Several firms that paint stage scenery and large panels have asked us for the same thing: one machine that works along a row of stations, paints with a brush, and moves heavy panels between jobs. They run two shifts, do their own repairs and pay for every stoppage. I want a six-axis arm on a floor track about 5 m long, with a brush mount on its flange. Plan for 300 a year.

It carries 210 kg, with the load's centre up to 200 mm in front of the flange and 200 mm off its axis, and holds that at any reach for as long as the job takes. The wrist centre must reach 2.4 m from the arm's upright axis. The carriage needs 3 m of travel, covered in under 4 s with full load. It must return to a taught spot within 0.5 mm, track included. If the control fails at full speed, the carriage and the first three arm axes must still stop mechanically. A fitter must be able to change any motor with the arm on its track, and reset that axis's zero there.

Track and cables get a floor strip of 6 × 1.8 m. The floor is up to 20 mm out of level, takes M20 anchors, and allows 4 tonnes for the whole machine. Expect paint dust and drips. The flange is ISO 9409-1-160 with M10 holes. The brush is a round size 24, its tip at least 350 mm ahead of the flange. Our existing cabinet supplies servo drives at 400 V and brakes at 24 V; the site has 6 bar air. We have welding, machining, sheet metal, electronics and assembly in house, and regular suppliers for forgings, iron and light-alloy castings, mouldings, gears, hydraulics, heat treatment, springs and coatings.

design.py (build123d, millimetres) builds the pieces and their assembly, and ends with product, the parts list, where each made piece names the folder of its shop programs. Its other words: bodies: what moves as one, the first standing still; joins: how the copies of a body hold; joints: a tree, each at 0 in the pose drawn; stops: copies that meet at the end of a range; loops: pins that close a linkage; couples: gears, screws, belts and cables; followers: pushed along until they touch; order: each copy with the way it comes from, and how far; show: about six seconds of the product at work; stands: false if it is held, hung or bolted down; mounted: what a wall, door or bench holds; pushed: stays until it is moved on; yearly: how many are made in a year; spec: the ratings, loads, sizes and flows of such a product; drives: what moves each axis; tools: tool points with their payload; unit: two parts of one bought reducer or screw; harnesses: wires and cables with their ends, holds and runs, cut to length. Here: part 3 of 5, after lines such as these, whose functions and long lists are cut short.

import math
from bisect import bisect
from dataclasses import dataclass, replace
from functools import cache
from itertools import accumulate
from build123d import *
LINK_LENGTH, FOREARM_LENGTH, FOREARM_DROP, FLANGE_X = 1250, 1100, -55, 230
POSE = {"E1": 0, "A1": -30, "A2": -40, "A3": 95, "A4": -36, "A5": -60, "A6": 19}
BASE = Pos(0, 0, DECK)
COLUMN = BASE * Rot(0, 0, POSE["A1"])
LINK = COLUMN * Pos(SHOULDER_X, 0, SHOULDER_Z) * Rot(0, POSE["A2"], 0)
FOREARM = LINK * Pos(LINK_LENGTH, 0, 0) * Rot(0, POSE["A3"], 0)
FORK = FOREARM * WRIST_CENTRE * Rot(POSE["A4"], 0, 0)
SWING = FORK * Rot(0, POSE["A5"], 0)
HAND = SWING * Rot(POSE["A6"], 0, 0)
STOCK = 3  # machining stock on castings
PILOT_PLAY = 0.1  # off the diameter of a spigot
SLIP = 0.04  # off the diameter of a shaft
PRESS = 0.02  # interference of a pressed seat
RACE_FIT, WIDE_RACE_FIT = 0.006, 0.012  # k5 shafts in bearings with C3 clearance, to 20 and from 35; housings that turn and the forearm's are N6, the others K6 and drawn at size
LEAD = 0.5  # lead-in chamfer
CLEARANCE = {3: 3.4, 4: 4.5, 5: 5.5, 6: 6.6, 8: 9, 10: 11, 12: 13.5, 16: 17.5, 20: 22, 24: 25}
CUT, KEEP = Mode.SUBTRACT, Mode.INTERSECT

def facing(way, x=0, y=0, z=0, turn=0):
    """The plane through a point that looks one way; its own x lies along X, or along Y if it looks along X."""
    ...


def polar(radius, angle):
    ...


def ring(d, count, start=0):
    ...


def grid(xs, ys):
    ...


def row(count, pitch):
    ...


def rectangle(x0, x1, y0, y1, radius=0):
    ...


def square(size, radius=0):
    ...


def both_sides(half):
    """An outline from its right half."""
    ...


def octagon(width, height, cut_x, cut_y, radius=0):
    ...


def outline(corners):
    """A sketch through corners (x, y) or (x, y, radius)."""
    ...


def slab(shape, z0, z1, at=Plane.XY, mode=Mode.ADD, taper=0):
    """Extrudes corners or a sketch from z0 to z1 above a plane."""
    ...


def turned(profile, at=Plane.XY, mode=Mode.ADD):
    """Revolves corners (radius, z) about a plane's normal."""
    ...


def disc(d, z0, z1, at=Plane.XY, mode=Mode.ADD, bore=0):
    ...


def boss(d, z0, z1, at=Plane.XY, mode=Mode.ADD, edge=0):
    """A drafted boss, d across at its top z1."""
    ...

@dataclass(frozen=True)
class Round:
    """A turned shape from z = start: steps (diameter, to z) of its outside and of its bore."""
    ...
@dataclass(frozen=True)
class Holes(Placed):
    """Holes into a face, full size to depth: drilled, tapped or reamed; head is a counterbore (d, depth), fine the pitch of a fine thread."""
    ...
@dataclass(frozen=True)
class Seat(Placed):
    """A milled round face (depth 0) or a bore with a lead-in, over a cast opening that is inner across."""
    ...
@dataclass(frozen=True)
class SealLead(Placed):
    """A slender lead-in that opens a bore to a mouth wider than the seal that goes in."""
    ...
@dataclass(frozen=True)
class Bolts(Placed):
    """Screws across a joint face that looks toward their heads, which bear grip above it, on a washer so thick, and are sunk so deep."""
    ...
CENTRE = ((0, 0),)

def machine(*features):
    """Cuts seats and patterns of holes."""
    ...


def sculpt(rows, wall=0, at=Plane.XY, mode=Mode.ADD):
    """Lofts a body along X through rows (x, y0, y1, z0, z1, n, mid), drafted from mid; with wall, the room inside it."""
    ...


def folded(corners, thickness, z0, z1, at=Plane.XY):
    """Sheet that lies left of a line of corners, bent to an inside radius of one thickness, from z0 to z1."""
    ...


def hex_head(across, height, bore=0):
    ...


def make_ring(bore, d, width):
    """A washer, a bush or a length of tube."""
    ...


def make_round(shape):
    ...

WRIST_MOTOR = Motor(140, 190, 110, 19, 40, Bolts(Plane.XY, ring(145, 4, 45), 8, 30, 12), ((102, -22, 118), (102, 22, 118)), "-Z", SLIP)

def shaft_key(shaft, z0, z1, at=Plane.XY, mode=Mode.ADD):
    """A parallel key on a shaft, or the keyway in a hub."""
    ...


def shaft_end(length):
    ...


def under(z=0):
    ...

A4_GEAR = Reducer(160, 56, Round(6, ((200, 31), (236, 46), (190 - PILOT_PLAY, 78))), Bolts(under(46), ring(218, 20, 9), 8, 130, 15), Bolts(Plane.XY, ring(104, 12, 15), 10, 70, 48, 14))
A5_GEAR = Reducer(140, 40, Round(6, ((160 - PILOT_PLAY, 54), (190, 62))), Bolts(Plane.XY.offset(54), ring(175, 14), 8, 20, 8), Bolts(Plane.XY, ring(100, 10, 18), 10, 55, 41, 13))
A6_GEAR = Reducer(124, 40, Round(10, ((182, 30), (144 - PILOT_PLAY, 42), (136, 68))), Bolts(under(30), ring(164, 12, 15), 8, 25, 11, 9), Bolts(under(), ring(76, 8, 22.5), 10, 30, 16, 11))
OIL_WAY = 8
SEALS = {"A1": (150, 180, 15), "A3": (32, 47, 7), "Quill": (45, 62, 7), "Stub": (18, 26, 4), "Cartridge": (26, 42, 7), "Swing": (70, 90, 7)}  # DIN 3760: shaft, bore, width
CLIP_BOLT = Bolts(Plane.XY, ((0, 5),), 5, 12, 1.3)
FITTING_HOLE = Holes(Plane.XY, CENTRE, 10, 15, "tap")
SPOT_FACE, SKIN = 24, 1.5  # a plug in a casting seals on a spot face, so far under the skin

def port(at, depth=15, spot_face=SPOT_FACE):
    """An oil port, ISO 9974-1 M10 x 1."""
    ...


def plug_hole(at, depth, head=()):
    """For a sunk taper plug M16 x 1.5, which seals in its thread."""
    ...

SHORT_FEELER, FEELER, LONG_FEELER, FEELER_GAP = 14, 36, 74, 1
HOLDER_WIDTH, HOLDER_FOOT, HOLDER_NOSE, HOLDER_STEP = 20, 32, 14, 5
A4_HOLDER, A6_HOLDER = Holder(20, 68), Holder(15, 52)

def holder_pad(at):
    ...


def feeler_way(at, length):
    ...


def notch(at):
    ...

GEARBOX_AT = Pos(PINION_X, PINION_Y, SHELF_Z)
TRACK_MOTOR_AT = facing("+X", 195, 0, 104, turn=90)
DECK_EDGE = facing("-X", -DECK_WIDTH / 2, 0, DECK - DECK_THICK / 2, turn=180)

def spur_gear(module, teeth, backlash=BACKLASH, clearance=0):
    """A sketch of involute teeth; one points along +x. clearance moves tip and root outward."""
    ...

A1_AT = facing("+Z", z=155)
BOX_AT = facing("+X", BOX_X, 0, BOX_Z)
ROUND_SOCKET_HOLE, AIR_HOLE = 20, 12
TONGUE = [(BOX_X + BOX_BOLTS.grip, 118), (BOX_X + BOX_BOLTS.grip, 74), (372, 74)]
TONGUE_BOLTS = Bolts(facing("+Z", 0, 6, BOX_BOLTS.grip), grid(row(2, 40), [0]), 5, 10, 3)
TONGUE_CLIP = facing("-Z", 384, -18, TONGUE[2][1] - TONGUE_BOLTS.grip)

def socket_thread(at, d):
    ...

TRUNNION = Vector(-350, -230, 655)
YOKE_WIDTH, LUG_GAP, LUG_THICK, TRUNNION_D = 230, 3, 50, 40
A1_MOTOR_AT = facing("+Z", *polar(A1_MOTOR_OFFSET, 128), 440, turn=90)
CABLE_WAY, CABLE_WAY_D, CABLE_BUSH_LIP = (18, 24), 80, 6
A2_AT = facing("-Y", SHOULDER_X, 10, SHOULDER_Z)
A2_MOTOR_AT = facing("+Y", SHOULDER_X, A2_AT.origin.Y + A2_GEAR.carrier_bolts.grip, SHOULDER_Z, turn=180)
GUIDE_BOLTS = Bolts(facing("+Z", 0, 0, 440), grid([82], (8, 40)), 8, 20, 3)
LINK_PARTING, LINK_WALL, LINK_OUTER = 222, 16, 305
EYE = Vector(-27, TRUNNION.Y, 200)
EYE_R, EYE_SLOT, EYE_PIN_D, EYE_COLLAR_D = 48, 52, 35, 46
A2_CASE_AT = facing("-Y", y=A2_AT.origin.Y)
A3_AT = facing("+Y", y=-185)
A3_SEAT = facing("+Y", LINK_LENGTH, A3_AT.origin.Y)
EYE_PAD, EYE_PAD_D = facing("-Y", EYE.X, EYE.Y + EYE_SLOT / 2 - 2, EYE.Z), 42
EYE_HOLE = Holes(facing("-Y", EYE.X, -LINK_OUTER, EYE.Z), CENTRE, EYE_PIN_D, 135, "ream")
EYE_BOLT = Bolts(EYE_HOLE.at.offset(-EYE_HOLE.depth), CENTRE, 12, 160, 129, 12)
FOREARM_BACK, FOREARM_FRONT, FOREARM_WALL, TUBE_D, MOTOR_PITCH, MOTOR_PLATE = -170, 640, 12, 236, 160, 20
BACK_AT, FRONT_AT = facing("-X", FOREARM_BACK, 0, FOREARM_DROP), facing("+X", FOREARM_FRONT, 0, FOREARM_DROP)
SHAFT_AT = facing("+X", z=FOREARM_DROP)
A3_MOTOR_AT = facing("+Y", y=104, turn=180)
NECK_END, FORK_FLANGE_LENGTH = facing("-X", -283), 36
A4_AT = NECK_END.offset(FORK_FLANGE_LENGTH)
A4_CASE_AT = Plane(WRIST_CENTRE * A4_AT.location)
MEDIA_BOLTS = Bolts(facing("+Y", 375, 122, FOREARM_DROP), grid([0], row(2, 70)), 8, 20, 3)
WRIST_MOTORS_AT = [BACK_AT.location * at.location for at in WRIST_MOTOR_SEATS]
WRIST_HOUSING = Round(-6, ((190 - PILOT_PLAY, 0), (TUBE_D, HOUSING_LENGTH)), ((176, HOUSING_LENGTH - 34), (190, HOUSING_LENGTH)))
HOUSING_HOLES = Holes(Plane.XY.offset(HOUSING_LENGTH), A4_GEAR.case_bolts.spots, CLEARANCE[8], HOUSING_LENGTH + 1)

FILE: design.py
CAP_BOLT = Bolts(facing("+X", TUBE_D / 2, 0, 45), CENTRE, 10, 20, 5)
HOUSING_TURN = -36
HOUSING_AT = Plane(FRONT_AT.location * Rot(0, 0, HOUSING_TURN))
FORK_FLANGE = Round(-5, ((150 - PILOT_PLAY, 0), (230, 12), (198, FORK_FLANGE_LENGTH + 4)), ((130, 8), (A4_GEAR.bore, FORK_FLANGE_LENGTH), (A4_GEAR.carrier_d, FORK_FLANGE_LENGTH + 4)))
FORK_FLANGE_HOLES = A4_GEAR.carrier_bolts.moved(Pos(0, 0, FORK_FLANGE_LENGTH)).tapped(FORK_FLANGE_LENGTH - FORK_FLANGE.bore[0][1])
# Fork, flange and A4 reducer are screwed together on the bench, from behind. On the arm, A4 is turned until a groove lets a long bit reach each case screw.
FORK_BOLTS = Bolts(Plane.XY, ring(214, 20), 8, 30, 12)
BIT_WAYS, BIT_WAY = A4_GEAR.case_bolts.spots[4::10], 14
# A4's gauge stands on a flat of the wrist housing, and reads a notch in the fork flange
A4_NOTCH = facing("-X", -FORK_FLANGE.outside[2][0] / 2, 0, 31)
A4_FLAT = FEELER + FEELER_GAP - A4_NOTCH.origin.X - A4_HOLDER.height
A4_HOLDER_AT = facing("-Y", FOREARM_LENGTH + NECK_END.origin.X - A4_NOTCH.origin.Z - A4_HOLDER.reach, -A4_FLAT, FOREARM_DROP)
HOUSING_FLAT = Plane(HOUSING_AT.location.inverse() * A4_HOLDER_AT.location)
HOUSING_PLUG = plug_hole(facing("+X", TUBE_D / 2, 0, 30), 34).moved(Rot(0, 0, -54))
HOUSING_FITTINGS = [CAP_BOLT.tapped(), HOUSING_PLUG, A4_HOLDER.bolts.moved(HOUSING_FLAT).tapped()]


def make_wrist_housing():
    with BuildPart() as part:
        turned(WRIST_HOUSING.profile())
        slab(rectangle(-HOLDER_FOOT / 2 - 1, HOLDER_FOOT, -40, 40), 0, 5, HOUSING_FLAT, CUT)
        machine(HOUSING_HOLES, *HOUSING_FITTINGS)
    return part.part


def bit_ways():
    """Two grooves that are open to the outside."""
    with BuildSketch() as sketch, Locations(*[(x, y + math.copysign(BIT_WAY / 2, y)) for x, y in BIT_WAYS]):
        SlotCenterToCenter(BIT_WAY, BIT_WAY, rotation=90)
    return sketch.sketch


def make_fork_flange():
    with BuildPart() as part:
        turned(FORK_FLANGE.profile())
        slab(bit_ways(), 0, FORK_BOLTS.grip, mode=CUT)
        machine(FORK_FLANGE_HOLES, FORK_BOLTS.clear(), notch(A4_NOTCH))
    return part.part


# ---------------------------------------------------------------- wrist fork (its frame: the wrist centre at the origin)
CROSS_X, FORK_GAP, FORK_SIDE, FORK_FLOOR, COVER_THICK = -175, 80, 132, 96, 16
FORK_WALL = FORK_FLOOR - FORK_GAP
ARM_R, NECK_R, WAIST_R = (116, 90), 76, (260, 700)  # the A5 reducer's side, then the slim side
NECK_ROWS = [(-276, -112, 112, -112, 112, 2.1, 0), (-245, -101, 101, -121, 121, 3, 0), (-200, -88, 88, -125, 125, 4, 0), (-150, -76, 76, -126, 126, 4.5, 0), (-105, -66, 66, -126, 126, 4.5, 0)]
CROTCH = [(-226, 160), (-112, 0, 30), (-226, -160), (140, -160), (140, 160)]  # lets the swing body reach 125 degrees
CARTRIDGE_D = 80
CARTRIDGES_AT = [facing("-Y", CROSS_X, -FORK_FLOOR), facing("+Y", CROSS_X, FORK_FLOOR), facing("+Y", 0, FORK_FLOOR)]
CARTRIDGE_BOLTS = Bolts(Plane.XY, ring(94, 4, 45), 6, 20, 8)
QUILL_BOLTS = replace(CARTRIDGE_BOLTS, at=Plane.XY.offset(-6), grip=6)
A5_AT = facing("-Y", y=-42)
COVERS_AT = [facing("-Y", y=-FORK_SIDE), facing("+Y", y=FORK_SIDE)]


def arm_outline(side, grow=0):
    """Two circles, round A5 and the cross shaft, and a waist between them."""
    big, small, waist = ARM_R[side] + grow, NECK_R + grow, WAIST_R[side] - grow
    x = ((big + waist) ** 2 - (small + waist) ** 2 + CROSS_X**2) / (2 * CROSS_X)
    centre, neck = Vector(x, math.sqrt((big + waist) ** 2 - x * x)), Vector(CROSS_X, 0)
    a, b = centre.normalized() * big, neck + (centre - neck).normalized() * small
    with BuildSketch() as sketch:
        with BuildLine():
            ThreePointArc((a.X, -a.Y), (big, 0), a)
            RadiusArc(a, b, waist)
            ThreePointArc(b, (CROSS_X - small, 0), (b.X, -b.Y))
            RadiusArc((b.X, -b.Y), (a.X, -a.Y), waist)
        make_face()
    return sketch.sketch


GEAR_COVER_SPOTS = [*(polar(ARM_R[0] - 8, angle) for angle in (20, 60, 100)), (-92, 78), *((CROSS_X + x, y) for x, y in (polar(NECK_R - 8, angle) for angle in (85, 150)))]
BELT_COVER_SPOTS = [*(polar(ARM_R[1] - 8, angle) for angle in (0, 40, 80)), (-44, 75), (-104, 69), *((CROSS_X + x, y) for x, y in (polar(NECK_R - 8, angle) for angle in (80, 130, 180)))]
COVER_BOLTS = [Bolts(Plane.XY, (*spots, *((x, -y) for x, y in spots[::-1] if y > 1)), 6, 20, 8, COVER_THICK - 8) for spots in (GEAR_COVER_SPOTS, BELT_COVER_SPOTS)]
A5_GAUGE = facing("+Z", ARM_R[0] - 8, 0, 20)  # on the gear cover
FORK_PLUGS = [facing("+Z", -215, 0, 98), facing("-Z", -215, 0, -98)]  # fill and drain the gear chamber
FORK_VENTS = [Holes(facing(way, -106, side * (FORK_FLOOR + 2), -40), CENTRE, 9, 26) for way, side in (("-Y", -1), ("+Y", 1))]
NECK_HOLES = Holes(facing("+Y", -264, 121), grid([0], row(2, 60)), 6, 8, "tap")  # for a tool's hose holder
# A toothed idler on an eccentric hub lifts each wrist belt from inside; it is turned to tension, and locked by its screw
IDLER_X, IDLER_Z, IDLER_TEETH, IDLER_D, IDLER_THROW = -108, 18, 24, 59.75, 4
IDLERS_AT = [facing(way, IDLER_X, side * FORK_FLOOR, IDLER_Z) for way, side in (("-Y", -1), ("+Y", 1))]
IDLER_BOLT = Bolts(Plane.XY, ((IDLER_THROW, 0),), 10, 45, 30, 10)
FORK_HOLES = [*[IDLER_BOLT.moved(at).tapped(FORK_WALL + 1) for at in IDLERS_AT], NECK_HOLES, feeler_way(facing("-Y", A5_GAUGE.origin.X, -FORK_SIDE), FORK_SIDE - FORK_GAP + 1),
              *[hole for at in FORK_PLUGS for hole in (plug_hole(at, 12), Holes(at, CENTRE, OIL_WAY, 40))]]
FORK_CUTS = {
    "-X": [Seat(NECK_END, 240, inner=72), Seat(NECK_END, 150, 6, 72), Seat(NECK_END.offset(-6), CARTRIDGE_D, 26, 72), FORK_BOLTS.moved(NECK_END).tapped(), QUILL_BOLTS.moved(NECK_END).tapped()],
    "-Y": [Seat(A5_AT.offset(54), 192, inner=154), Seat(A5_AT.offset(54), 160, 17, 154), A5_GEAR.case_bolts.moved(A5_AT).tapped(FORK_WALL + 1), COVER_BOLTS[0].moved(COVERS_AT[0]).tapped()],
    "+Y": [COVER_BOLTS[1].moved(COVERS_AT[1]).tapped()],
}
for side, at in zip(("-Y", "+Y", "+Y"), CARTRIDGES_AT):
    FORK_CUTS[side] += [Seat(at, 112, inner=72), Seat(at, CARTRIDGE_D, 46 if at.origin.X else 17, 72), CARTRIDGE_BOLTS.moved(at).tapped()]
for side, at in zip(("-Y", "+Y"), IDLERS_AT):
    FORK_CUTS[side].append(Seat(Plane(at.location * Pos(IDLER_THROW, 0)), 34))


@cache
def fork_body():
    with BuildPart() as part:
        sculpt(NECK_ROWS, at=Plane.XZ)
        disc(232, -24, STOCK, NECK_END)
        for side, at in enumerate(COVERS_AT):
            loft([at.offset(-FORK_SIDE + 60) * arm_outline(side, 3), at.offset(STOCK) * arm_outline(side, 1)], ruled=True)
        for at in FORK_PLUGS:
            boss(28, -16, 0, at, edge=2)
        for x, y in NECK_HOLES.spots:
            boss(14, -12, 0, Plane(NECK_HOLES.at.location * Pos(x, y)))
        slab(bit_ways(), -50, STOCK + 1, NECK_END, CUT)
    return part.part

@cache
def fork_rooms():
    """The gap between the arms, and the belt pockets with the gear chamber between them."""
    with BuildPart() as gap:
        slab(CROTCH, -FORK_GAP, FORK_GAP, Plane.XZ)
    with BuildPart() as chamber:
        for side, at in enumerate(COVERS_AT):
            slab(arm_outline(side, -16), FORK_FLOOR - FORK_SIDE + 2, 10, at)
        disc(72, -110, 110, facing("+Y", CROSS_X))
        disc(84, -52, 52, facing("+Y", CROSS_X))
        slab(rectangle(-60, 60, -62, 62, 30), -252, -198, facing("+X"))
        disc(72, -50, 10, NECK_END)
        disc(154, 30, 70, A5_AT)
        disc(72, -30, 10, CARTRIDGES_AT[2])
    return [gap.part, chamber.part]


@cache
def fork_casting():
    with BuildPart() as part:
        add(fork_body())
        for room in fork_rooms():
            add(room, mode=CUT)
    return part.part


def make_wrist_fork():
    with BuildPart() as part:
        add(fork_casting())
        slab(square(700), -FORK_SIDE, FORK_SIDE, Plane.XZ, KEEP)
        machine(*FORK_VENTS, *sum(FORK_CUTS.values(), []), *FORK_HOLES)
    return part.part


COVER_STOCK, COVER_CROWN = 2, 34
COVER_PLUG = plug_hole(Plane.XY.offset(COVER_THICK), 14, (22, SKIN))
COVER_HOLES = [[COVER_BOLTS[0].clear(), replace(FITTING_HOLE, depth=24).moved(A5_GAUGE)], [COVER_BOLTS[1].clear(), COVER_PLUG]]


@cache
def wrist_cover_body(side):
    with BuildPart() as part:
        loft([Plane.XY.offset(z) * arm_outline(side, grow) for z, grow in ((-COVER_STOCK, 0.5), (9, 0), (14, -4), (COVER_THICK, -12))], ruled=True)
        if side == 0:
            boss(20, -A5_GAUGE.origin.Z - COVER_STOCK, 0, A5_GAUGE)
            turned([(0, 12), (98, 12), (78, COVER_CROWN, 30), (0, COVER_CROWN)])
            turned([(0, 4), (90, 4), (72, COVER_CROWN - 10, 20), (0, COVER_CROWN - 10)], mode=CUT)
        loft([Plane.XY.offset(z) * arm_outline(side, grow) for z, grow in ((-COVER_STOCK, -18), (6, -22))], ruled=True, mode=CUT)
    return part.part


def make_wrist_cover(side):
    with BuildPart() as part:
        add(wrist_cover_body(side))
        slab(square(700), -COVER_STOCK, 0, mode=CUT)
        machine(*COVER_HOLES[side])
    return part.part


def make_gear_cover():
    return make_wrist_cover(0)


def make_belt_cover():
    return make_wrist_cover(1)


# ---------------------------------------------------------------- swing body and tool flange
SWING_R, SWING_SIDE, NOSE_D = 104, 78, 182
A6_AT = facing("-X", 195)
A6_SEAT = facing("+X", A6_AT.origin.X - A6_GEAR.case_bolts.at.origin.Z)
SWING_BEARING_AT = facing("+Y", y=SWING_SIDE - 2)
# This bearing floats: its outer ring is pressed into the swing body, and the cartridge slides into its inner ring with anti-fretting paste.
SWING_RACE_PLAY, SWING_FLOAT = 0.02, 0.5  # g6 off the cartridge's nose, and the room before its shoulder
SWING_SEAL_GAP = 1  # the seal turns with the swing body, and lies so far behind the bearing, whose inner ring stands still
SWING_PLUGS = [facing("+Z", z=SWING_R + 2), facing("-Z", z=-SWING_R - 2)]
A5_NOTCH = facing("-Y", A5_GAUGE.origin.X, LONG_FEELER + FEELER_GAP - FORK_SIDE - A5_GAUGE.origin.Z)
A6_NOTCH = facing("-X", -96, 0, -31)  # in the tool flange
A6_HOLDER_AT = facing("-Y", FLANGE_X + A6_NOTCH.origin.Z - A6_HOLDER.reach, A6_NOTCH.origin.X - FEELER_GAP - SHORT_FEELER + A6_HOLDER.height)
SWING_PAD = Holes(facing("+Y", 140, 94), grid([0], row(2, 30)), 6, 8, "tap")  # for a tool's hose holder
SWING_HOLES = [*[plug_hole(at, 22) for at in SWING_PLUGS], SWING_PAD, notch(A5_NOTCH), A6_HOLDER.bolts.moved(A6_HOLDER_AT).tapped()]
SWING_CUTS = {
    "+Y": [Seat(SWING_BEARING_AT, 150, inner=84), Seat(SWING_BEARING_AT, 100 - WIDE_RACE_FIT, 16, 84), Seat(SWING_BEARING_AT.offset(-16), SEALS["Swing"][1], SEALS["Swing"][2] + SWING_SEAL_GAP, 84)],
    "-Y": [Seat(A5_AT, A5_GEAR.carrier_d, inner=50), Seat(A5_AT.offset(5), A5_GEAR.carrier_d, 5, 134), A5_GEAR.carrier_bolts.moved(A5_AT).tapped(16)],
    "+X": [Seat(A6_SEAT, NOSE_D + 8, inner=138), Seat(A6_SEAT, 144, 14, 138), A6_GEAR.case_bolts.moved(A6_AT).tapped()],
}


@cache
def swing_body():
    with BuildPart() as part:
        turned([(0, -SWING_SIDE), (SWING_R - 6, -SWING_SIDE, 18), (SWING_R, 0), (SWING_R - 6, SWING_SIDE - 4, 24), (0, SWING_SIDE - 4)], facing("+Y"))
        sculpt([(20, -90, 90, -70, 70, 3.5, 0), (90, -89, 89, -75, 75, 3, 0), (150, -88, 88, -77, 77, 2.2, 0)], at=Plane.XZ)
        disc(NOSE_D, -23, STOCK, A6_SEAT)
        boss(140, -10, STOCK, SWING_BEARING_AT)
        for at in SWING_PLUGS:
            slab(square(34, 5), 0, -10, at, taper=-10)
        boss(24, -10, 0, A5_NOTCH)
        holder_pad(A6_HOLDER_AT)
        slab(rectangle(-11, 13, -26, 26, 4), 0, -24, SWING_PAD.at, taper=-3)
    return part.part


@cache
def swing_rooms():
    with BuildPart() as chamber:
        turned([(0, -27), (88, -27, 10), (88, 56, 16), (56, 56), (53, 49), (42, 49), (42, 90), (0, 90)], facing("+Y"))
        turned([(0, 60), (27, 60), (27, 95), (58, 98), (69, 122), (69, 180), (0, 180)], facing("+X"))
        turned([(0, -20), (25, -20), (25, STOCK), (67, STOCK), (67, 5), (82, 5), (84, 50), (0, 50)], A5_AT)
    return [chamber.part]


@cache
def swing_casting():
    with BuildPart() as part:
        add(swing_body())
        add(swing_rooms(), mode=CUT)
    return part.part


def make_swing_body():
    with BuildPart() as part:
        add(swing_casting())
        machine(*sum(SWING_CUTS.values(), []), *SWING_HOLES)
    return part.part


# ISO 9409-1-160-6-M10; its face is z = 0
FLANGE_AT = facing("+X", FLANGE_X)
FLANGE_SEAT = A6_AT.origin.X - FLANGE_X
TOOL_FLANGE = Round(FLANGE_SEAT - 6, ((192, -16), (200, 0)), ((A6_GEAR.carrier_d, FLANGE_SEAT), (40, -8), (100, 0)))
FLANGE_HOLES = replace(A6_GEAR.carrier_bolts, at=Plane.XY.offset(FLANGE_SEAT)).clear()
JACK_HOLES = Holes(Plane.XY, ring(112, 2, 90), 8, 3 - FLANGE_SEAT, "tap")  # to press it off the carrier
TOOL_DISC = 15
TOOL_BOLTS = Bolts(Plane.XY, ring(160, 6), 10, 20, 4.5, TOOL_DISC - 4.5)
TOOL_PIN = Holes(Plane.XY, (polar(80, 30),), 10, 12, "ream")


def make_tool_flange():
    with BuildPart() as part:
        turned(TOOL_FLANGE.profile())
        machine(FLANGE_HOLES, JACK_HOLES, TOOL_BOLTS.tapped(), TOOL_PIN, notch(A6_NOTCH))
    return part.part


# ---------------------------------------------------------------- wrist drive
PULLEY_TEETH, PULLEY_D, PULLEY_WIDTH, GROOVE_WIDTH, GROOVE_DEPTH = 28, 69.9, 22, 5.2, 3.4  # HTD 8M
BELT_WIDTH, BELT_BACK, RIM_D, RIM = 20, 2.4, 76, 1.5  # a rim guides each edge of each belt
A5_BELT_X, A4_BELT_X, SIDE_BELT_Y = -166, -141, 113
# The three shafts lie along z of SHAFT_AT: diameter, bore, from, to
SHAFTS = {"A4": (40, 32, -92, 724), "A5": (25, 17, -126, 786), "A6": (15, 0, -145.5, 812)}
SPLINE_LENGTH, SPLINE_RELIEF, SPLINE_PLAY = 16, (2.35, 12), 0.03  # greased involute splines of module 1; the relief's depth and length; play between the flanks
STEADY_Z, STEADY_LENGTH = 320, 20  # a bush half way along each tube keeps the shaft inside it from whirling


def pulley_teeth(z0, d=PULLEY_D, teeth=PULLEY_TEETH):
    """Cuts the grooves of a toothed rim that begins at z0."""
    with BuildSketch() as grooves:
        with PolarLocations(d / 2, teeth):
            SlotOverall(2 * GROOVE_DEPTH, GROOVE_WIDTH)
    slab(grooves.sketch, z0, z0 + PULLEY_WIDTH, mode=CUT)


def spline_socket(axis):
    return spur_gear(1, SHAFTS[axis][0] - 2, 0, 0.2)


def cut_socket(axis, end):
    """Its floor stops the shaft, which floats 0.5 each way."""
    slab(spline_socket(axis), end - SPLINE_LENGTH, end, mode=CUT)


def square_floor(shape):
    """The flat drill leaves no chamfer behind a spline socket."""
    (d, floor), (bore, _) = shape.bore[-2:]
    disc(d, floor, floor + LEAD, bore=bore)


def make_drive_shaft(axis):
    d, bore, start, end = SHAFTS[axis]
    teeth, neck = spur_gear(1, d - 2, SPLINE_PLAY), SPLINE_LENGTH + SPLINE_RELIEF[1]
    with BuildPart() as part:
        disc(d, start + neck, end - neck)
        disc(d - 2 * SPLINE_RELIEF[0], start + SPLINE_LENGTH, end - SPLINE_LENGTH)
        for z in (start, end - SPLINE_LENGTH):
            slab(teeth, z, z + SPLINE_LENGTH)
        if bore:
            disc(bore, start, end, mode=CUT)
    return part.part


def make_steady_bush(tube, shaft):
    return make_ring(SHAFTS[shaft][0] + 1.5 * PILOT_PLAY, SHAFTS[tube][1] - SLIP, STEADY_LENGTH)


def make_a4_shaft():
    return make_drive_shaft("A4")


def make_a5_shaft():
    return make_drive_shaft("A5")


def make_a6_shaft():
    return make_drive_shaft("A6")


SHAFT_SHOULDER = FOREARM_BACK - MOTOR_PLATE + 4
HUB_END = FOREARM_BACK - MOTOR_PLATE + WRIST_MOTOR.shaft_length + 1
A5_MOTOR_PULLEY = Round(SHAFT_SHOULDER, ((38, A5_BELT_X - RIM), (RIM_D, A5_BELT_X), (PULLEY_D, A5_BELT_X + PULLEY_WIDTH)), ((19, HUB_END), (28, A5_BELT_X + PULLEY_WIDTH)))
A4_MOTOR_PULLEY = Round(SHAFT_SHOULDER, ((38, A4_BELT_X - RIM), (RIM_D, A4_BELT_X), (PULLEY_D, A4_BELT_X + PULLEY_WIDTH)), ((19, HUB_END), (28, A4_BELT_X + PULLEY_WIDTH)))
A5_PULLEY_Z = SIDE_BELT_Y + A5_AT.origin.Y
A5_INPUT_PULLEY = Round(A5_PULLEY_Z - 12, ((38, A5_PULLEY_Z - RIM), (RIM_D, A5_PULLEY_Z), (PULLEY_D, A5_PULLEY_Z + PULLEY_WIDTH)), ((19, A5_PULLEY_Z + 13), (28, A5_PULLEY_Z + PULLEY_WIDTH)))
A4_PULLEY = Round(A4_BELT_X, ((PULLEY_D, A4_BELT_X + PULLEY_WIDTH), (RIM_D, A4_BELT_X + PULLEY_WIDTH + RIM), (56, -108), (50 + WIDE_RACE_FIT, -76.5)), ((47 - WIDE_RACE_FIT, -134), (43, -95), (36, -76.5)))
A5_PULLEY = Round(A5_BELT_X, ((PULLEY_D, A5_BELT_X + PULLEY_WIDTH), (RIM_D, A5_BELT_X + PULLEY_WIDTH + RIM), (39, A4_BELT_X), (35 + WIDE_RACE_FIT, -110.5)),
                  ((47 - WIDE_RACE_FIT, A5_BELT_X + 7), (42, -148), (27, -128.5), (21, -110.5)))
A6_COUPLING = Round(SHAFT_SHOULDER, ((35 - RACE_FIT, -150), (24, -130)), ((19, -148), (11, -130)))  # slides into the A5 pulley's rear bearing
COUPLING_KEYWAY = -152


@cache
def make_keyed_pulley(blank):
    with BuildPart() as part:
        turned(blank.profile())
        pulley_teeth(blank.end - PULLEY_WIDTH)
        shaft_key(19, blank.start, blank.bore[0][1], mode=CUT)
    return part.part


def make_a4_motor_pulley():
    return make_keyed_pulley(A4_MOTOR_PULLEY)


def make_a5_motor_pulley():
    return make_keyed_pulley(A5_MOTOR_PULLEY)


def make_a5_input_pulley():
    return make_keyed_pulley(A5_INPUT_PULLEY)


def make_shaft_pulley(blank, axis):
    with BuildPart() as part:
        turned(blank.profile())
        pulley_teeth(blank.start)
        cut_socket(axis, blank.end)
    return part.part


def make_a4_pulley():
    return make_shaft_pulley(A4_PULLEY, "A4")


def make_a5_pulley():
    return make_shaft_pulley(A5_PULLEY, "A5")


def make_a6_coupling():
    with BuildPart() as part:
        turned(A6_COUPLING.profile())
        square_floor(A6_COUPLING)
        shaft_key(19, A6_COUPLING.start, COUPLING_KEYWAY, mode=CUT)
        cut_socket("A6", A6_COUPLING.end)
    return part.part


@cache
def make_belt(span):
    """The belt's back, round the origin and a pulley at x = span."""  # its teeth are left off
    with BuildPart() as part:
        with BuildSketch(), Locations((span / 2, 0)):
            SlotCenterToCenter(span, PULLEY_D + 2 * BELT_BACK)
            SlotCenterToCenter(span, PULLEY_D, mode=CUT)
        extrude(amount=BELT_WIDTH)
    return part.part


@cache
def make_wrist_belt():
    """Round the cross shaft, the idler and A5."""
    idler, pulleys = Vector(IDLER_X, IDLER_Z), (Vector(CROSS_X, 0), Vector())
    with BuildPart() as part:
        with BuildSketch():
            for back, mode in ((BELT_BACK, Mode.ADD), (0, CUT)):
                r, small = PULLEY_D / 2 + back, IDLER_D / 2 + back
                with BuildLine():
                    bend = []
                    for centre, side in zip(pulleys, (-1, 1)):
                        out = (idler - centre).normalized().rotate(Axis.Z, -side * math.degrees(math.acos((r - small) / (idler - centre).length)))
                        ThreePointArc(centre - (0, r), centre + (side * r, 0), centre + out * r)
                        bend.append(Line(centre + out * r, idler + out * small) @ 1)
                    RadiusArc(*bend, small)
                    Line((CROSS_X, -r), (0, -r))
                make_face(mode=mode)
        extrude(amount=BELT_WIDTH)
    return part.part


IDLER_HUB = Round(0, ((24, 15), (34, 16.8), (30, 39.2), (34, 40.5)))
IDLER_ROLLER = Round(17, ((IDLER_D, 39),), ((30 + SLIP, 39),))


@cache
def make_idler_hub():
    with BuildPart() as part:
        turned(IDLER_HUB.profile())
        machine(IDLER_BOLT.clear())
    return part.part


@cache
def make_idler_roller():
    with BuildPart() as part:
        turned(IDLER_ROLLER.profile())
        pulley_teeth(IDLER_ROLLER.start, IDLER_D, IDLER_TEETH)
    return part.part


def make_a4_input():
    """The hollow eccentric shaft of the A4 reducer."""
    socket = A4_CASE_AT.origin.X - SHAFTS["A4"][3]
    end, carrier = socket + SPLINE_LENGTH - 0.5, A4_GEAR.race(0)[-1][1]
    with BuildPart() as part:
        turned(Round(16, ((A4_GEAR.bore - SLIP, carrier + 0.1), (70, end)), ((32, end),)).profile())
        cut_socket("A4", end)
    return part.part


A5_INPUT_END = A5_INPUT_PULLEY.bore[0][1] - 1
A5_INPUT_HOLE = replace(shaft_end(0), at=Plane.XY.offset(A5_INPUT_END))


def make_a5_input():
    with BuildPart() as part:
        turned(Round(-3, ((46, -0.1), (A5_GEAR.bore - SLIP, A5_GEAR.race(0)[-1][1] + 0.1), (48, A5_INPUT_PULLEY.start), (19 - SLIP, A5_INPUT_END))).profile())
        shaft_key(19, A5_INPUT_PULLEY.start + 2, A5_INPUT_END - 2)
        machine(A5_INPUT_HOLE)
    return part.part


# Mitre gears have their apex at the origin and their hub toward +z.
MOUNTING, QUILL_MOUNTING, MITRE_BORE, QUILL_D, PIN_D = 52, 75, 15, 40, 5
LARGE_MITRE, SMALL_MITRE = (2.5, 30, 12), (2, 24, 10)  # module, teeth, face
PIN_Z, PIN_LENGTH = MOUNTING - 6, 28
QUILL_HUB, QUILL_COLLAR = 58, (47, 1)  # the hub of the quill's gear ends in a collar, which bears on the bearing's inner ring alone
QUILL_SCREW = Holes(facing("+X", QUILL_HUB / 2, 0, QUILL_MOUNTING - 11), CENTRE, 8, 12, "tap")
QUILL_FLAT = QUILL_D / 2 - 2  # the quill's gear is bonded with retaining compound, and its set screw bears on this flat


def cross_pin(z):
    return Holes(facing("+X", PIN_LENGTH / 2, 0, z), CENTRE, PIN_D, PIN_LENGTH + 1)


@cache
def make_mitre_gear(module, teeth, face, bore=MITRE_BORE, hub=PIN_LENGTH, mounting=MOUNTING):
    pitch = module * teeth / 2
    toe, slant = 1 - face / (pitch * math.sqrt(2)), math.sqrt(0.5)
    heel = Plane((pitch, 0, pitch), x_dir=(0, 1, 0), z_dir=(-1, 0, -1))
    flank = [(1.05 * module, -1.6 * module), (0.72 * module, 0), (0.26 * module, 0.95 * module)]
    root = (pitch - 1.25 * module * slant, pitch + 1.25 * module * slant)
    with BuildPart() as tooth:
        loft([Plane(heel.origin * k, heel.x_dir, heel.z_dir) * outline(both_sides([(x * k, y * k) for x, y in flank])) for k in (1, toe)], ruled=True)
    with BuildPart() as part:
        back = (pitch - 3 * module * slant, pitch + 3 * module * slant)
        turned([(bore / 2, root[1] * toe), (root[0] * toe, root[1] * toe), root, back, (hub / 2, back[1]), (hub / 2, mounting), (bore / 2, mounting)])
        with PolarLocations(0, teeth):
            add(tooth.part)
        machine(cross_pin(PIN_Z) if bore == MITRE_BORE else QUILL_SCREW)
    return part.part


def make_quill_gear():
    d, length = QUILL_COLLAR
    with BuildPart() as part:
        add(make_mitre_gear(*LARGE_MITRE, QUILL_D, QUILL_HUB, QUILL_MOUNTING))
        disc(QUILL_HUB + 2, QUILL_MOUNTING - length, QUILL_MOUNTING, mode=CUT, bore=d)
    return part.part


A6_APEX = A6_AT.origin.X


def make_a6_input():
    with BuildPart() as part:
        turned(Round(2, ((A6_GEAR.bore - SLIP, A6_GEAR.case.end - 4.1), (20 - SLIP, A6_APEX - MOUNTING), (MITRE_BORE - SLIP, A6_APEX - 22))).profile())
        machine(cross_pin(A6_APEX - PIN_Z))
    return part.part


# A cartridge's flange bears on z = 0; two 6004 bearings carry its pulley shaft, and a lip seal keeps the oil off the belt.
CARTRIDGE_NOSE = MOUNTING - FORK_FLOOR
CARTRIDGE = Round(CARTRIDGE_NOSE, ((70 - SWING_RACE_PLAY, SWING_BEARING_AT.origin.Y + SWING_FLOAT - FORK_FLOOR), (CARTRIDGE_D - PILOT_PLAY, 0), (108, 8), (54, 15)), ((42, CARTRIDGE_NOSE + 12), (36, -4), (42, 15)))
SIDE_PULLEY_Z = SIDE_BELT_Y - FORK_FLOOR
PULLEY_SHAFT = Round(22 - FORK_FLOOR, ((MITRE_BORE - SLIP, CARTRIDGE_NOSE), (20 + RACE_FIT, 8), (26, SIDE_PULLEY_Z - RIM), (RIM_D, SIDE_PULLEY_Z), (PULLEY_D, SIDE_PULLEY_Z + PULLEY_WIDTH)))
PULLEY_SHAFT_PIN = cross_pin(PIN_Z - FORK_FLOOR)
# A pulley shaft's outer rim bears on its end, and comes off to change the belt.
RIM_BOSS, RIM_BOLT = 28, Bolts(Plane.XY.offset(-7), CENTRE, 6, 12, 2, 6.5)
LOOSE_RIM = Round(-7, ((RIM_BOSS - PILOT_PLAY, 0), (RIM_D, RIM)))
RIM_SEAT = Holes(Plane.XY.offset(PULLEY_SHAFT.end), CENTRE, 6, 19, "tap", (RIM_BOSS, 7.2))
# These lie along z of NECK_AT, which looks back from the mitre gears' apex.
NECK_AT = facing("-X", CROSS_X)
NECK_FACE = CROSS_X - NECK_END.origin.X
QUILL_HOUSING = Round(QUILL_MOUNTING, ((CARTRIDGE_D - PILOT_PLAY, NECK_FACE - 6), (108, NECK_FACE), (72, NECK_FACE + 7)), ((62, QUILL_MOUNTING + 12), (56, NECK_FACE - 12), (62, NECK_FACE + 7)))
QUILL_HOUSING_HOLES = QUILL_BOLTS.moved(Pos(0, 0, NECK_FACE)).clear()
QUILL_END, STUB_END = [FOREARM_LENGTH + CROSS_X - SHAFTS[axis][3] + SPLINE_LENGTH - 0.5 for axis in ("A5", "A6")]
NEEDLE_Z, THRUST_Z, STUB_SEAT = accumulate((MOUNTING + 1, 23, 7))  # the stub's needle bearing, then a ball bearing for its gear's thrust
QUILL = Round(NEEDLE_Z, ((QUILL_D - SLIP, QUILL_MOUNTING), (QUILL_D + WIDE_RACE_FIT, NECK_FACE), (45, QUILL_END)), ((28 - WIDE_RACE_FIT, STUB_SEAT), (26, QUILL_END - 18), (21, QUILL_END)))
QUILL_LEAD = (41, 4)  # the lip seal goes on from behind over a cone: its small end, and its length
A6_STUB = Round(22, ((MITRE_BORE - SLIP, MOUNTING), (MITRE_BORE + RACE_FIT, STUB_SEAT), (18, STUB_END - 34), (24, STUB_END)))
STUB_PILOT = Holes(Plane.XY.offset(STUB_END), CENTRE, 11, 22)


def make_cartridge():
    with BuildPart() as part:
        turned(CARTRIDGE.profile())
        machine(CARTRIDGE_BOLTS.clear())
    return part.part


def make_pulley_shaft():
    with BuildPart() as part:
        turned(PULLEY_SHAFT.profile())
        pulley_teeth(SIDE_PULLEY_Z)
        machine(PULLEY_SHAFT_PIN, RIM_SEAT)
    return part.part


def make_pulley_rim():
    with BuildPart() as part:
        turned(LOOSE_RIM.profile())
        machine(RIM_BOLT.clear())
    return part.part


def make_quill_housing():
    with BuildPart() as part:
        turned(QUILL_HOUSING.profile())
        machine(QUILL_HOUSING_HOLES)
    return part.part


def make_quill():
    (small, length), land = QUILL_LEAD, SEALS["Quill"][0]
    with BuildPart() as part:
        turned(QUILL.profile())
        turned([(small / 2, 0), (land / 2, -length), (land / 2, 0)], Plane.XY.offset(QUILL.end), CUT)
        square_floor(QUILL)
        cut_socket("A5", QUILL.end)
        slab(rectangle(QUILL_FLAT, QUILL_D, -QUILL_D, QUILL_D), QUILL.start, QUILL_MOUNTING - 3, mode=CUT)
    return part.part


def make_a6_stub():
    with BuildPart() as part:
        turned(A6_STUB.profile())
        machine(STUB_PILOT, cross_pin(PIN_Z))
        cut_socket("A6", STUB_END)
    return part.part


BEARINGS = {"6004": (20, 42, 12), "61908": (40, 62, 12), "61910": (50, 72, 12), "61807": (35, 47, 7), "61914": (70, 100, 16), "NA6902": (15, 28, 23), "61902": (15, 28, 7)}


def make_race(name, outer):
    """The row of balls is drawn as a rib on the inner ring."""
    bore, d, width = BEARINGS[name]
    land, balls, play = round(bore + 0.32 * (d - bore)), round(bore + 0.7 * (d - bore)), SLIP * outer
    land += 2 * outer
    race = ((land, width / 4 - play), (balls + play, 3 * width / 4 + play), (land, width))
    return make_round(Round(0, ((d, width),), race) if outer else Round(0, race, ((bore, width),)))


# ---------------------------------------------------------------- counterbalance: trunnions at the origin along x, z toward the rod eye
EYE_IN_COLUMN = (COLUMN.inverse() * LINK * Pos(EYE)).position
EYE_REACH = (EYE_IN_COLUMN - TRUNNION).length
BALANCER = COLUMN * Plane(TRUNNION, x_dir=(0, 1, 0), z_dir=EYE_IN_COLUMN - TRUNNION).location
ROD = BALANCER * Pos(0, 0, EYE_REACH)
# Oil on the rod's side works against nitrogen: 84 bar with the link arm upright, 133 with it level (160 after a fast move).
# It is pinned in without pressure, then bled and pumped up to the gauge through the filling valve, and let down there before a pin is drawn.
YOKE_HEIGHT, YOKE_THICK = 300, 60
SHELL_WIDTH, SHELL_HEIGHT, SHELL_WALL, SHELL_FRONT, SHELL_BACK, SHELL_LID = 216, 288, 5, 392, -205, 8
BORE_D, CYLINDER_D, ROD_D, HEAD_Z, HEAD_THICK = 70, 90, 35, 330, 50
PORT_Y, TRANSFER_D, TRANSFER_BORE, ACCUMULATOR_D = 66, 18, 8, 126
TIE_RODS = grid(row(2, 84), row(2, 76))
YOKE_FRONT, YOKE_BACK = Plane.XY.offset(YOKE_THICK / 2), under(-YOKE_THICK / 2)
HEAD_BACK, HEAD_FRONT = under(HEAD_Z), Plane.XY.offset(HEAD_Z + HEAD_THICK)
PORTS = grid([0], row(2, 2 * PORT_Y))
BUSH_D, BUSH_LENGTH = 46, 30
BUSHES_AT = [facing("+X", YOKE_WIDTH / 2), facing("-X", -YOKE_WIDTH / 2)]
SHELL_DRAFT, SHELL_RIBS, RIB_R = 1.2, grid(row(2, 198), row(2, 150)), 15
RIB_END, FLUTE_WAY = SHELL_FRONT - 12, polar(8, 20)  # the front shell's ribs are cored from inside to an even wall, each by a flute that runs inward this way
SHELL_BOLTS = Bolts(YOKE_BACK, (*grid(row(2, 130), row(2, 196)), *SHELL_RIBS), 10, 200, SHELL_LID - SHELL_BACK - YOKE_THICK / 2)
NOSE_BOLTS = Bolts(HEAD_FRONT, grid(row(2, 70), row(2, 144)), 8, 25, SHELL_FRONT - HEAD_Z - HEAD_THICK)
TIE_ROD_HOLES = Holes(YOKE_FRONT, TIE_RODS, 12, 24, "tap")
SPIGOT_D, SPIGOT_LENGTH, TRANSFER_END = 80, 12, 14
YOKE_CUTS = {
    "+Z": [Seat(YOKE_FRONT, SPIGOT_D, SPIGOT_LENGTH), TIE_ROD_HOLES, Holes(YOKE_FRONT, PORTS, TRANSFER_END, 12, "ream"), Holes(YOKE_FRONT, (*PORTS, (24, 0), (-24, 0)), 8, YOKE_THICK + 1)],
    "-Z": [Holes(YOKE_BACK, PORTS, 18, 18, "tap", fine=1.5), SHELL_BOLTS.tapped()],
    "+X": [Seat(BUSHES_AT[0], BUSH_D, BUSH_LENGTH)],
    "-X": [Seat(BUSHES_AT[1], BUSH_D, BUSH_LENGTH)],
}
HEAD_SIZE = (116, 176)
GALLERIES_AT = [facing(way, 0, y, HEAD_Z + 24) for way, y in (("+Y", HEAD_SIZE[1] / 2), ("-Y", -HEAD_SIZE[1] / 2))]
VALVE_AT, PRESSURE_GAUGE_AT = [facing("+Z", 0, y, HEAD_Z + HEAD_THICK) for y in (62, -62)]
ROD_SEAL, GLAND_RING, SEAL_SQUEEZE = (ROD_D, 48, 16), (43, 3), 1.4
GLAND_AT = under(HEAD_Z + 29)  # the gland goes in from the oil's side, and the pressure holds it against a lip
GLAND_SEAT = Seat(GLAND_AT, *ROD_SEAL[1:])
HEAD_CUTS = {
    "-Z": [Seat(HEAD_BACK, SPIGOT_D, SPIGOT_LENGTH), Seat(HEAD_BACK.offset(-SPIGOT_LENGTH), 52, 17), GLAND_SEAT, Holes(HEAD_BACK, PORTS, TRANSFER_END, 12, "ream"), Holes(HEAD_BACK, PORTS, 8, 26)],
    "+Z": [Seat(HEAD_FRONT, ROD_D + 1, 6), Holes(HEAD_FRONT, TIE_RODS, CLEARANCE[12], HEAD_THICK + 1), NOSE_BOLTS.tapped()],
}
SPIGOT_MOUTH, PORT_MOUTH = 82.4, 16
YOKE_LEADS, HEAD_LEADS = [[SealLead(at, CENTRE, SPIGOT_D, SPIGOT_MOUTH), SealLead(at, PORTS, TRANSFER_END, PORT_MOUTH)] for at in (YOKE_FRONT, HEAD_BACK)]
HEAD_LEADS.append(SealLead(GLAND_AT, CENTRE, GLAND_SEAT.d, 50.4))
HEAD_HOLES = [*[hole for at in GALLERIES_AT for hole in (port(at, 12, 0), Holes(at, CENTRE, 8.5, 66))], *[port(at, 18, 0) for at in (VALVE_AT, PRESSURE_GAUGE_AT)]]
# The tie rods clamp the cylinder by its shoulders; its spigots end short of the floors in yoke and head, so that the grooved necks carry none of it
YOKE_FLOOR, HEAD_FLOOR, SPIGOT_GAP = YOKE_THICK / 2 - SPIGOT_LENGTH, HEAD_Z + SPIGOT_LENGTH, 0.5
CYLINDER = Round(YOKE_FLOOR + SPIGOT_GAP, ((SPIGOT_D - PILOT_PLAY, YOKE_THICK / 2), (CYLINDER_D, HEAD_Z), (SPIGOT_D - PILOT_PLAY, HEAD_FLOOR - SPIGOT_GAP)), ((BORE_D, HEAD_FLOOR - SPIGOT_GAP),))
CYLINDER_LEADS = [SealLead(at, CENTRE, BORE_D, 73, 20) for at in (under(CYLINDER.start), Plane.XY.offset(CYLINDER.end))]
O_RING, O_RING_GROOVE, O_RING_ZS = (75, 3), (75, 4.15), (YOKE_FLOOR + 6, HEAD_FLOOR - 6)
# The rod and its piston have the eye's centre at their origin.
PISTON_Z, PISTON_LENGTH, ROD_THREAD, ROD_NECK = -430, 52, (27, 2), (24, 6)
EYE_D, EYE_WIDTH, EYE_SHANK = 84, 40, 94
EYE_BEARING, EYE_BALL = (55, 20), (47, 25)  # ISO 12240-1 series E, size 35: diameter and width of ring and ball; its rating is 4.5 times the pull at 160 bar
PISTON_ROD = Round(PISTON_Z - 30, ((ROD_THREAD[0], PISTON_Z - ROD_NECK[1]), (ROD_NECK[0], PISTON_Z), (ROD_D - 0.05, -EYE_SHANK), (ROD_NECK[0], ROD_NECK[1] - EYE_SHANK), (ROD_THREAD[0], 40 - EYE_SHANK)))
ROD_LEAD = (32, 4)  # the rod enters the gland's seal on a cone: its small end, and its length
PISTON = Round(PISTON_Z - PISTON_LENGTH, ((BORE_D - 0.2, PISTON_Z - 26), (60, PISTON_Z - 14), (BORE_D - 0.2, PISTON_Z)))
PISTON_THREAD = Holes(Plane.XY.offset(PISTON_Z), CENTRE, ROD_THREAD[0], 33, "tap", fine=ROD_THREAD[1])  # blind, so that no oil passes along it
EYE_THREAD = replace(PISTON_THREAD, at=under(-EYE_SHANK), depth=44)
EYE_SEAT = Seat(facing("-X", -EYE_WIDTH / 2), EYE_BEARING[0] - PRESS, (EYE_WIDTH + EYE_BEARING[1]) / 2, 50)
EYE_BORE = Seat(EYE_SEAT.at, EYE_SEAT.inner, EYE_WIDTH + 0.5)
EYE_SPACER = (EYE_PIN_D + PILOT_PLAY, EYE_PAD_D, EYE_PAD.origin.Y - EYE.Y - EYE_BALL[1] / 2)
TRUNNION_PIN = Round(1 - BUSH_LENGTH, ((TRUNNION_D - PILOT_PLAY, LUG_GAP + LUG_THICK), (60, LUG_GAP + LUG_THICK + 5)))
TRUNNION_DIMPLE = Holes(facing("+X", TRUNNION_D / 2, 0, LUG_GAP + LUG_THICK / 2), CENTRE, 10.2, 8)
EYE_PIN = Round(2 - EYE_HOLE.depth, ((EYE_PIN_D - 0.02, EYE_BALL[1] / 2 - LINK_OUTER - EYE.Y), (EYE_COLLAR_D - SLIP, 0.5), (62, 6)))
EYE_PIN_HOLE = EYE_BOLT.moved(EYE_HOLE.at.location.inverse()).clear()


def shell_outline(width, height):
    return octagon(width, height, 0.27 * width, 0.24 * height, 36)


def make_balancer_yoke():
    with BuildPart() as part:
        slab(shell_outline(YOKE_WIDTH, YOKE_HEIGHT), -YOKE_THICK / 2, YOKE_THICK / 2)
        machine(*sum(YOKE_CUTS.values(), []), *YOKE_LEADS)
    return part.part


def make_cylinder_head():
    with BuildPart() as part:
        slab(rectangle(-HEAD_SIZE[0] / 2, HEAD_SIZE[0] / 2, -HEAD_SIZE[1] / 2, HEAD_SIZE[1] / 2, 10), HEAD_Z, HEAD_Z + HEAD_THICK)
        machine(*sum(HEAD_CUTS.values(), []), *HEAD_LEADS, *HEAD_HOLES)
    return part.part


def make_sealed_tube(shape, root, width, grooves, leads=()):
    with BuildPart() as part:
        turned(shape.profile())
        for z in grooves:
            disc(2 * root, z - width / 2, z + width / 2, mode=CUT, bore=root)
        machine(*leads)
    return part.part


def make_cylinder():
    return make_sealed_tube(CYLINDER, *O_RING_GROOVE, O_RING_ZS, CYLINDER_LEADS)


def make_o_ring(bore, cord):
    with BuildPart() as part:
        Torus((bore + cord) / 2, cord / 2)
    return part.part


def make_piston_rod():
    small, length = ROD_LEAD
    with BuildPart() as part:
        turned(PISTON_ROD.profile())
        turned([(small / 2, 0), (ROD_D / 2, -length), (ROD_D / 2, 0)], Plane.XY.offset(-EYE_SHANK), CUT)
    return part.part


def make_piston():
    with BuildPart() as part:
        turned(PISTON.profile())
        machine(PISTON_THREAD)
    return part.part


TRANSFER_TUBE = Round(YOKE_THICK / 2 - 11, ((TRANSFER_END - SLIP, YOKE_THICK / 2), (TRANSFER_D, HEAD_Z - 0.3), (TRANSFER_END - SLIP, HEAD_Z + 10.7)), ((TRANSFER_BORE, HEAD_Z + 10.7),))
TUBE_RING, TUBE_GROOVE, TUBE_RING_ZS = (11, 2), (11, 2.65), (TRANSFER_TUBE.start + 5, TRANSFER_TUBE.end - 5)


def make_transfer_tube():
    return make_sealed_tube(TRANSFER_TUBE, *TUBE_GROOVE, TUBE_RING_ZS)


def rod_eye_outline():
    with BuildSketch() as sketch:
        Circle(EYE_D / 2)
        Rectangle(EYE_WIDTH, EYE_SHANK, align=(Align.CENTER, Align.MAX))
        fillet(sketch.vertices().group_by(Axis.Y)[1], 20)
    return sketch.sketch


def make_rod_eye():
    with BuildPart() as part:
        slab(rod_eye_outline(), -EYE_WIDTH / 2, EYE_WIDTH / 2, facing("+X"))
        machine(EYE_SEAT, EYE_BORE, EYE_THREAD)
    return part.part


def make_eye_ring():
    d, width = EYE_BEARING
    with BuildPart() as part:
        turned(Round(-width / 2, ((d, width / 2),)).profile())
        Sphere((EYE_BALL[0] + SLIP) / 2, mode=CUT)
    return part.part


def make_eye_ball():
    d, width = EYE_BALL
    with BuildPart() as part:
        Sphere(d / 2)
        disc(d + 2, -width / 2, width / 2, mode=KEEP, bore=EYE_PIN_D)
    return part.part


def make_rod_gland():
    bore, d, length = ROD_SEAL
    return make_sealed_tube(Round(-length, ((d + 2 * PRESS, 0),), ((bore, 0),)), GLAND_RING[0], O_RING_GROOVE[1], [-length / 2])


def make_port_fitting(hexagon_height, *body):
    """A valve, gauge or burst disc: a hexagon over its thread."""
    with BuildPart() as part:
        hex_head(17, hexagon_height)
        turned(Round(-10, ((10, 1), *body)).profile())
    return part.part

@cache
def make_accumulator():
    with BuildPart() as part:
        r = ACCUMULATOR_D / 2
        turned([(4, -14), (9, -14), (9, 0), (18, 0), (18, 16), (r, 16, r - 20), (r, 154, r - 16), (12, 154), (12, 170), (0, 170), (0, 148), (r - 6, 148, r - 20), (r - 6, 22, r - 24), (4, 22)])
    return part.part


def make_trunnion_pin():
    with BuildPart() as part:
        turned(TRUNNION_PIN.profile())
        machine(TRUNNION_DIMPLE)
    return part.part


def make_eye_pin():
    with BuildPart() as part:
        turned(EYE_PIN.profile())
        machine(EYE_PIN_HOLE)
    return part.part


FRONT_SHELL_HOLES = [NOSE_BOLTS.clear(), Holes(Plane.XY.offset(SHELL_FRONT), (*TIE_RODS, *grid([0], row(2, 2 * VALVE_AT.origin.Y))), 25, 14), Holes(Plane.XY.offset(SHELL_FRONT), CENTRE, 40, 14)]


def shell_ribs(inset=0):
    with BuildSketch() as sketch, Locations(*SHELL_RIBS):
        Circle(RIB_R - inset)
    return sketch.sketch


def shell_flutes(inset):
    with BuildSketch() as sketch:
        for rib in SHELL_RIBS:
            SlotCenterPoint([v - math.copysign(way, v) for v, way in zip(rib, FLUTE_WAY)], rib, 2 * (RIB_R - inset))
    return sketch.sketch


@cache
def front_shell_body():
    start = YOKE_THICK / 2 + 1
    with BuildPart() as part:
        slab(shell_outline(SHELL_WIDTH, SHELL_HEIGHT), start, SHELL_FRONT, taper=SHELL_DRAFT)
        fillet(part.edges().group_by(Axis.Z)[-1], 10)
        slab(shell_ribs(), start, RIB_END, taper=SHELL_DRAFT)
        slab(shell_flutes(SHELL_WALL), start, RIB_END - SHELL_WALL, mode=CUT, taper=SHELL_DRAFT)
        slab(offset(outline(shell_outline(SHELL_WIDTH, SHELL_HEIGHT)), -SHELL_WALL, mode=Mode.PRIVATE), start, HEAD_FRONT.origin.Z, mode=CUT, taper=SHELL_DRAFT)
    return part.part


def make_front_shell():
    with BuildPart() as part:
        add(front_shell_body())
        machine(*FRONT_SHELL_HOLES)
    return part.part


@cache
def rear_shell_body():
    length = -SHELL_BACK - YOKE_THICK / 2
    with BuildPart() as part:
        slab(shell_outline(SHELL_WIDTH, SHELL_HEIGHT), 0, length, YOKE_BACK, taper=SHELL_DRAFT)
        slab(shell_ribs(), 0, length, YOKE_BACK, taper=SHELL_DRAFT)
        slab(offset(outline(shell_outline(SHELL_WIDTH, SHELL_HEIGHT)), -SHELL_WALL, mode=Mode.PRIVATE), 0, length, YOKE_BACK, CUT, SHELL_DRAFT)
        slab(shell_ribs(SHELL_WALL), 0, length, YOKE_BACK, CUT, SHELL_DRAFT)
    return part.part


def make_rear_shell():
    return rear_shell_body()


def make_shell_lid():
    with BuildPart() as part:
        slab(shell_outline(SHELL_WIDTH, SHELL_HEIGHT), SHELL_BACK - SHELL_LID, SHELL_BACK)
        slab(shell_ribs(1), SHELL_BACK - SHELL_LID, SHELL_BACK)
        machine(SHELL_BOLTS.clear())
    return part.part


# ---------------------------------------------------------------- brush bracket, on the flange's face
TOOL_D, POST_D, POST_BORE, POST_Y, POST_SEAT = 196, 22, 16, 66, 3
BRIDGE_Z, HOLDER_END, BRUSH_TIP = 115, 330, 410
POST_HOLES = Holes(Plane.XY.offset(TOOL_DISC), grid([0], row(2, 2 * POST_Y)), POST_D, TOOL_DISC + 1, "ream")
DISC_PIN = replace(TOOL_PIN, at=Plane.XY.offset(TOOL_DISC), depth=TOOL_DISC + 1)
BRUSH_DISC = Round(-6, ((100 - PILOT_PLAY, 0), (TOOL_D, TOOL_DISC)))
FITTING_D, FITTING_LEG = 32, 48
BRUSH_SCREW = Holes(facing("+X", POST_D / 2, 0, HOLDER_END - 20), CENTRE, 3, 5, "tap")


def make_brush_disc():
    with BuildPart() as part:
        turned(BRUSH_DISC.profile())
        machine(TOOL_BOLTS.clear(), POST_HOLES, DISC_PIN)
    return part.part


def make_brush_holder():
    with BuildPart() as part:
        disc(POST_D, POST_SEAT, HOLDER_END, bore=POST_BORE)
        machine(BRUSH_SCREW)
    return part.part


def make_bracket_tube():
    """The short post, and the bridge between the posts."""
    return make_ring(POST_BORE, POST_D, 2 * POST_Y - FITTING_D)


def make_tube_fitting(tee):
    """A tube clamp: one socket along z, the other toward -y."""
    with BuildPart() as part:
        disc(FITTING_D, -20 if tee else -FITTING_LEG, 20 if tee else 17)
        disc(FITTING_D - 1, 0, FITTING_LEG, facing("-Y"))
        disc(POST_D, -FITTING_LEG, 20 if tee else -12, mode=CUT)
        disc(POST_D, FITTING_D / 2, FITTING_LEG, facing("-Y"), CUT)
        disc(12, 13, 20, facing("+X", y=-34))
    return part.part


def make_brush():
    with BuildPart() as part:
        turned([(0, -220), (5, -220), (7.9, -160), (7.9, -60), (6, -30), (8, -16, 20), (1.5, 0), (0, 0)])
    return part.part


# ---------------------------------------------------------------- brackets for the harness
BRACKET_SHEET, GUIDE_X, GUIDE_TOP = 3, 40, 600
WING_AT = facing("+X", 345, 185, FOREARM_DROP)
VALVE_BOLTS = Bolts(facing("+Z", 0, -70, BRACKET_SHEET), grid(row(2, 44), [0]), 5, 70, 59)
ARM_SOCKET_AT = facing("+Z", -10, -160, BRACKET_SHEET)
GUIDE_FOOT, WING_X, WING_FOOT = GUIDE_BOLTS.at.origin.Z, WING_AT.origin.X, MEDIA_BOLTS.at.origin.Y
GUIDE = [(GUIDE_X, GUIDE_TOP), (GUIDE_X, GUIDE_FOOT), (98, GUIDE_FOOT)]
GUIDE_CLIP = facing("-X", GUIDE_X, CABLE_WAY[1] - 18, GUIDE_TOP - 12, turn=90)
MEDIA_BRACKET = [(WING_X, WING_FOOT + 118), (WING_X, WING_FOOT), (WING_X + 48, WING_FOOT)]


def make_cable_guide():
    with BuildPart() as part:
        folded(GUIDE, BRACKET_SHEET, -30, 30, facing("-Y", y=CABLE_WAY[1]))
        machine(GUIDE_BOLTS.clear(), CLIP_BOLT.moved(GUIDE_CLIP).through(BRACKET_SHEET))
    return part.part


def make_harness_tongue():
    with BuildPart() as part:
        folded(TONGUE, BRACKET_SHEET, -32, 32, facing("-Y"))
        machine(TONGUE_BOLTS.moved(BOX_AT).clear(), CLIP_BOLT.moved(TONGUE_CLIP).through(BRACKET_SHEET))
    return part.part


def make_media_bracket():
    with BuildPart() as part:
        folded(MEDIA_BRACKET, BRACKET_SHEET, -195, 190, Plane.XY.offset(FOREARM_DROP))
        slab([(-10, 191), (56, 191), (56, 40)], 0, BRACKET_SHEET, WING_AT, CUT)
        machine(MEDIA_BOLTS.clear(), VALVE_BOLTS.moved(WING_AT).through(BRACKET_SHEET), socket_thread(ARM_SOCKET_AT, ROUND_SOCKET_HOLE).moved(WING_AT))
    return part.part


def make_air_manifold():
    with BuildPart() as part:
        slab(rectangle(-30, 30, -42, 42, 5), 0, VALVE_BOLTS.grip)
        for z in (14, 44):
            disc(16, 42, 66, facing("+Y", z=z))
        machine(replace(VALVE_BOLTS, at=Plane.XY).clear())
    return part.part


def make_tool_socket():
    return make_round(Round(-14, ((ROUND_SOCKET_HOLE, 0), (62, 8), (52, 70), (60, 88))))


def make_tie_post(length):
    with BuildPart() as part:
        hex_head(17, 8)
        turned(Round(-10, ((10, 1), (12, length - 4), (18, length))).profile())
    return part.part


# ---------------------------------------------------------------- where the units sit
def on(frame, *planes):
    """A place from a frame and the planes that follow one another in it."""
    for plane in planes:
        frame = frame * (plane.location if isinstance(plane, Plane) else plane)
    return frame


def up(z):
    return Pos(0, 0, z)


def places(fittings):
    """Of fittings that are listed by the link that carries them."""
    return [on(LINKS[body], at) for body, planes in fittings.items() for at in planes]


GEARS = {"A1": on(COLUMN, A1_AT), "A2": on(LINK, A2_CASE_AT), "A3": on(FOREARM, A3_AT), "A4": on(FOREARM, A4_CASE_AT), "A5": on(FORK, A5_AT), "A6": on(SWING, A6_AT)}
CARRIERS = {"A1": on(BASE, A1_AT), "A2": on(COLUMN, A2_AT), "A3": on(LINK, A3_SEAT), "A4": on(FORK, A4_AT), "A5": on(SWING, A5_AT), "A6": on(HAND, A6_AT)}
MAIN_MOTORS = [on(GEARBOX_AT, TRACK_MOTOR_AT), on(COLUMN, A1_MOTOR_AT), on(COLUMN, A2_MOTOR_AT), on(FOREARM, A3_MOTOR_AT)]
WRIST_MOTORS = [FOREARM * at for at in WRIST_MOTORS_AT]
SHAFT_LINE, NECK, BOX, TOOL, EDGE = on(FOREARM, SHAFT_AT), on(FORK, NECK_AT), on(BASE, BOX_AT), on(HAND, FLANGE_AT), DECK_EDGE.location
TURNED_LINE = SHAFT_LINE * Rot(0, 0, POSE["A4"])
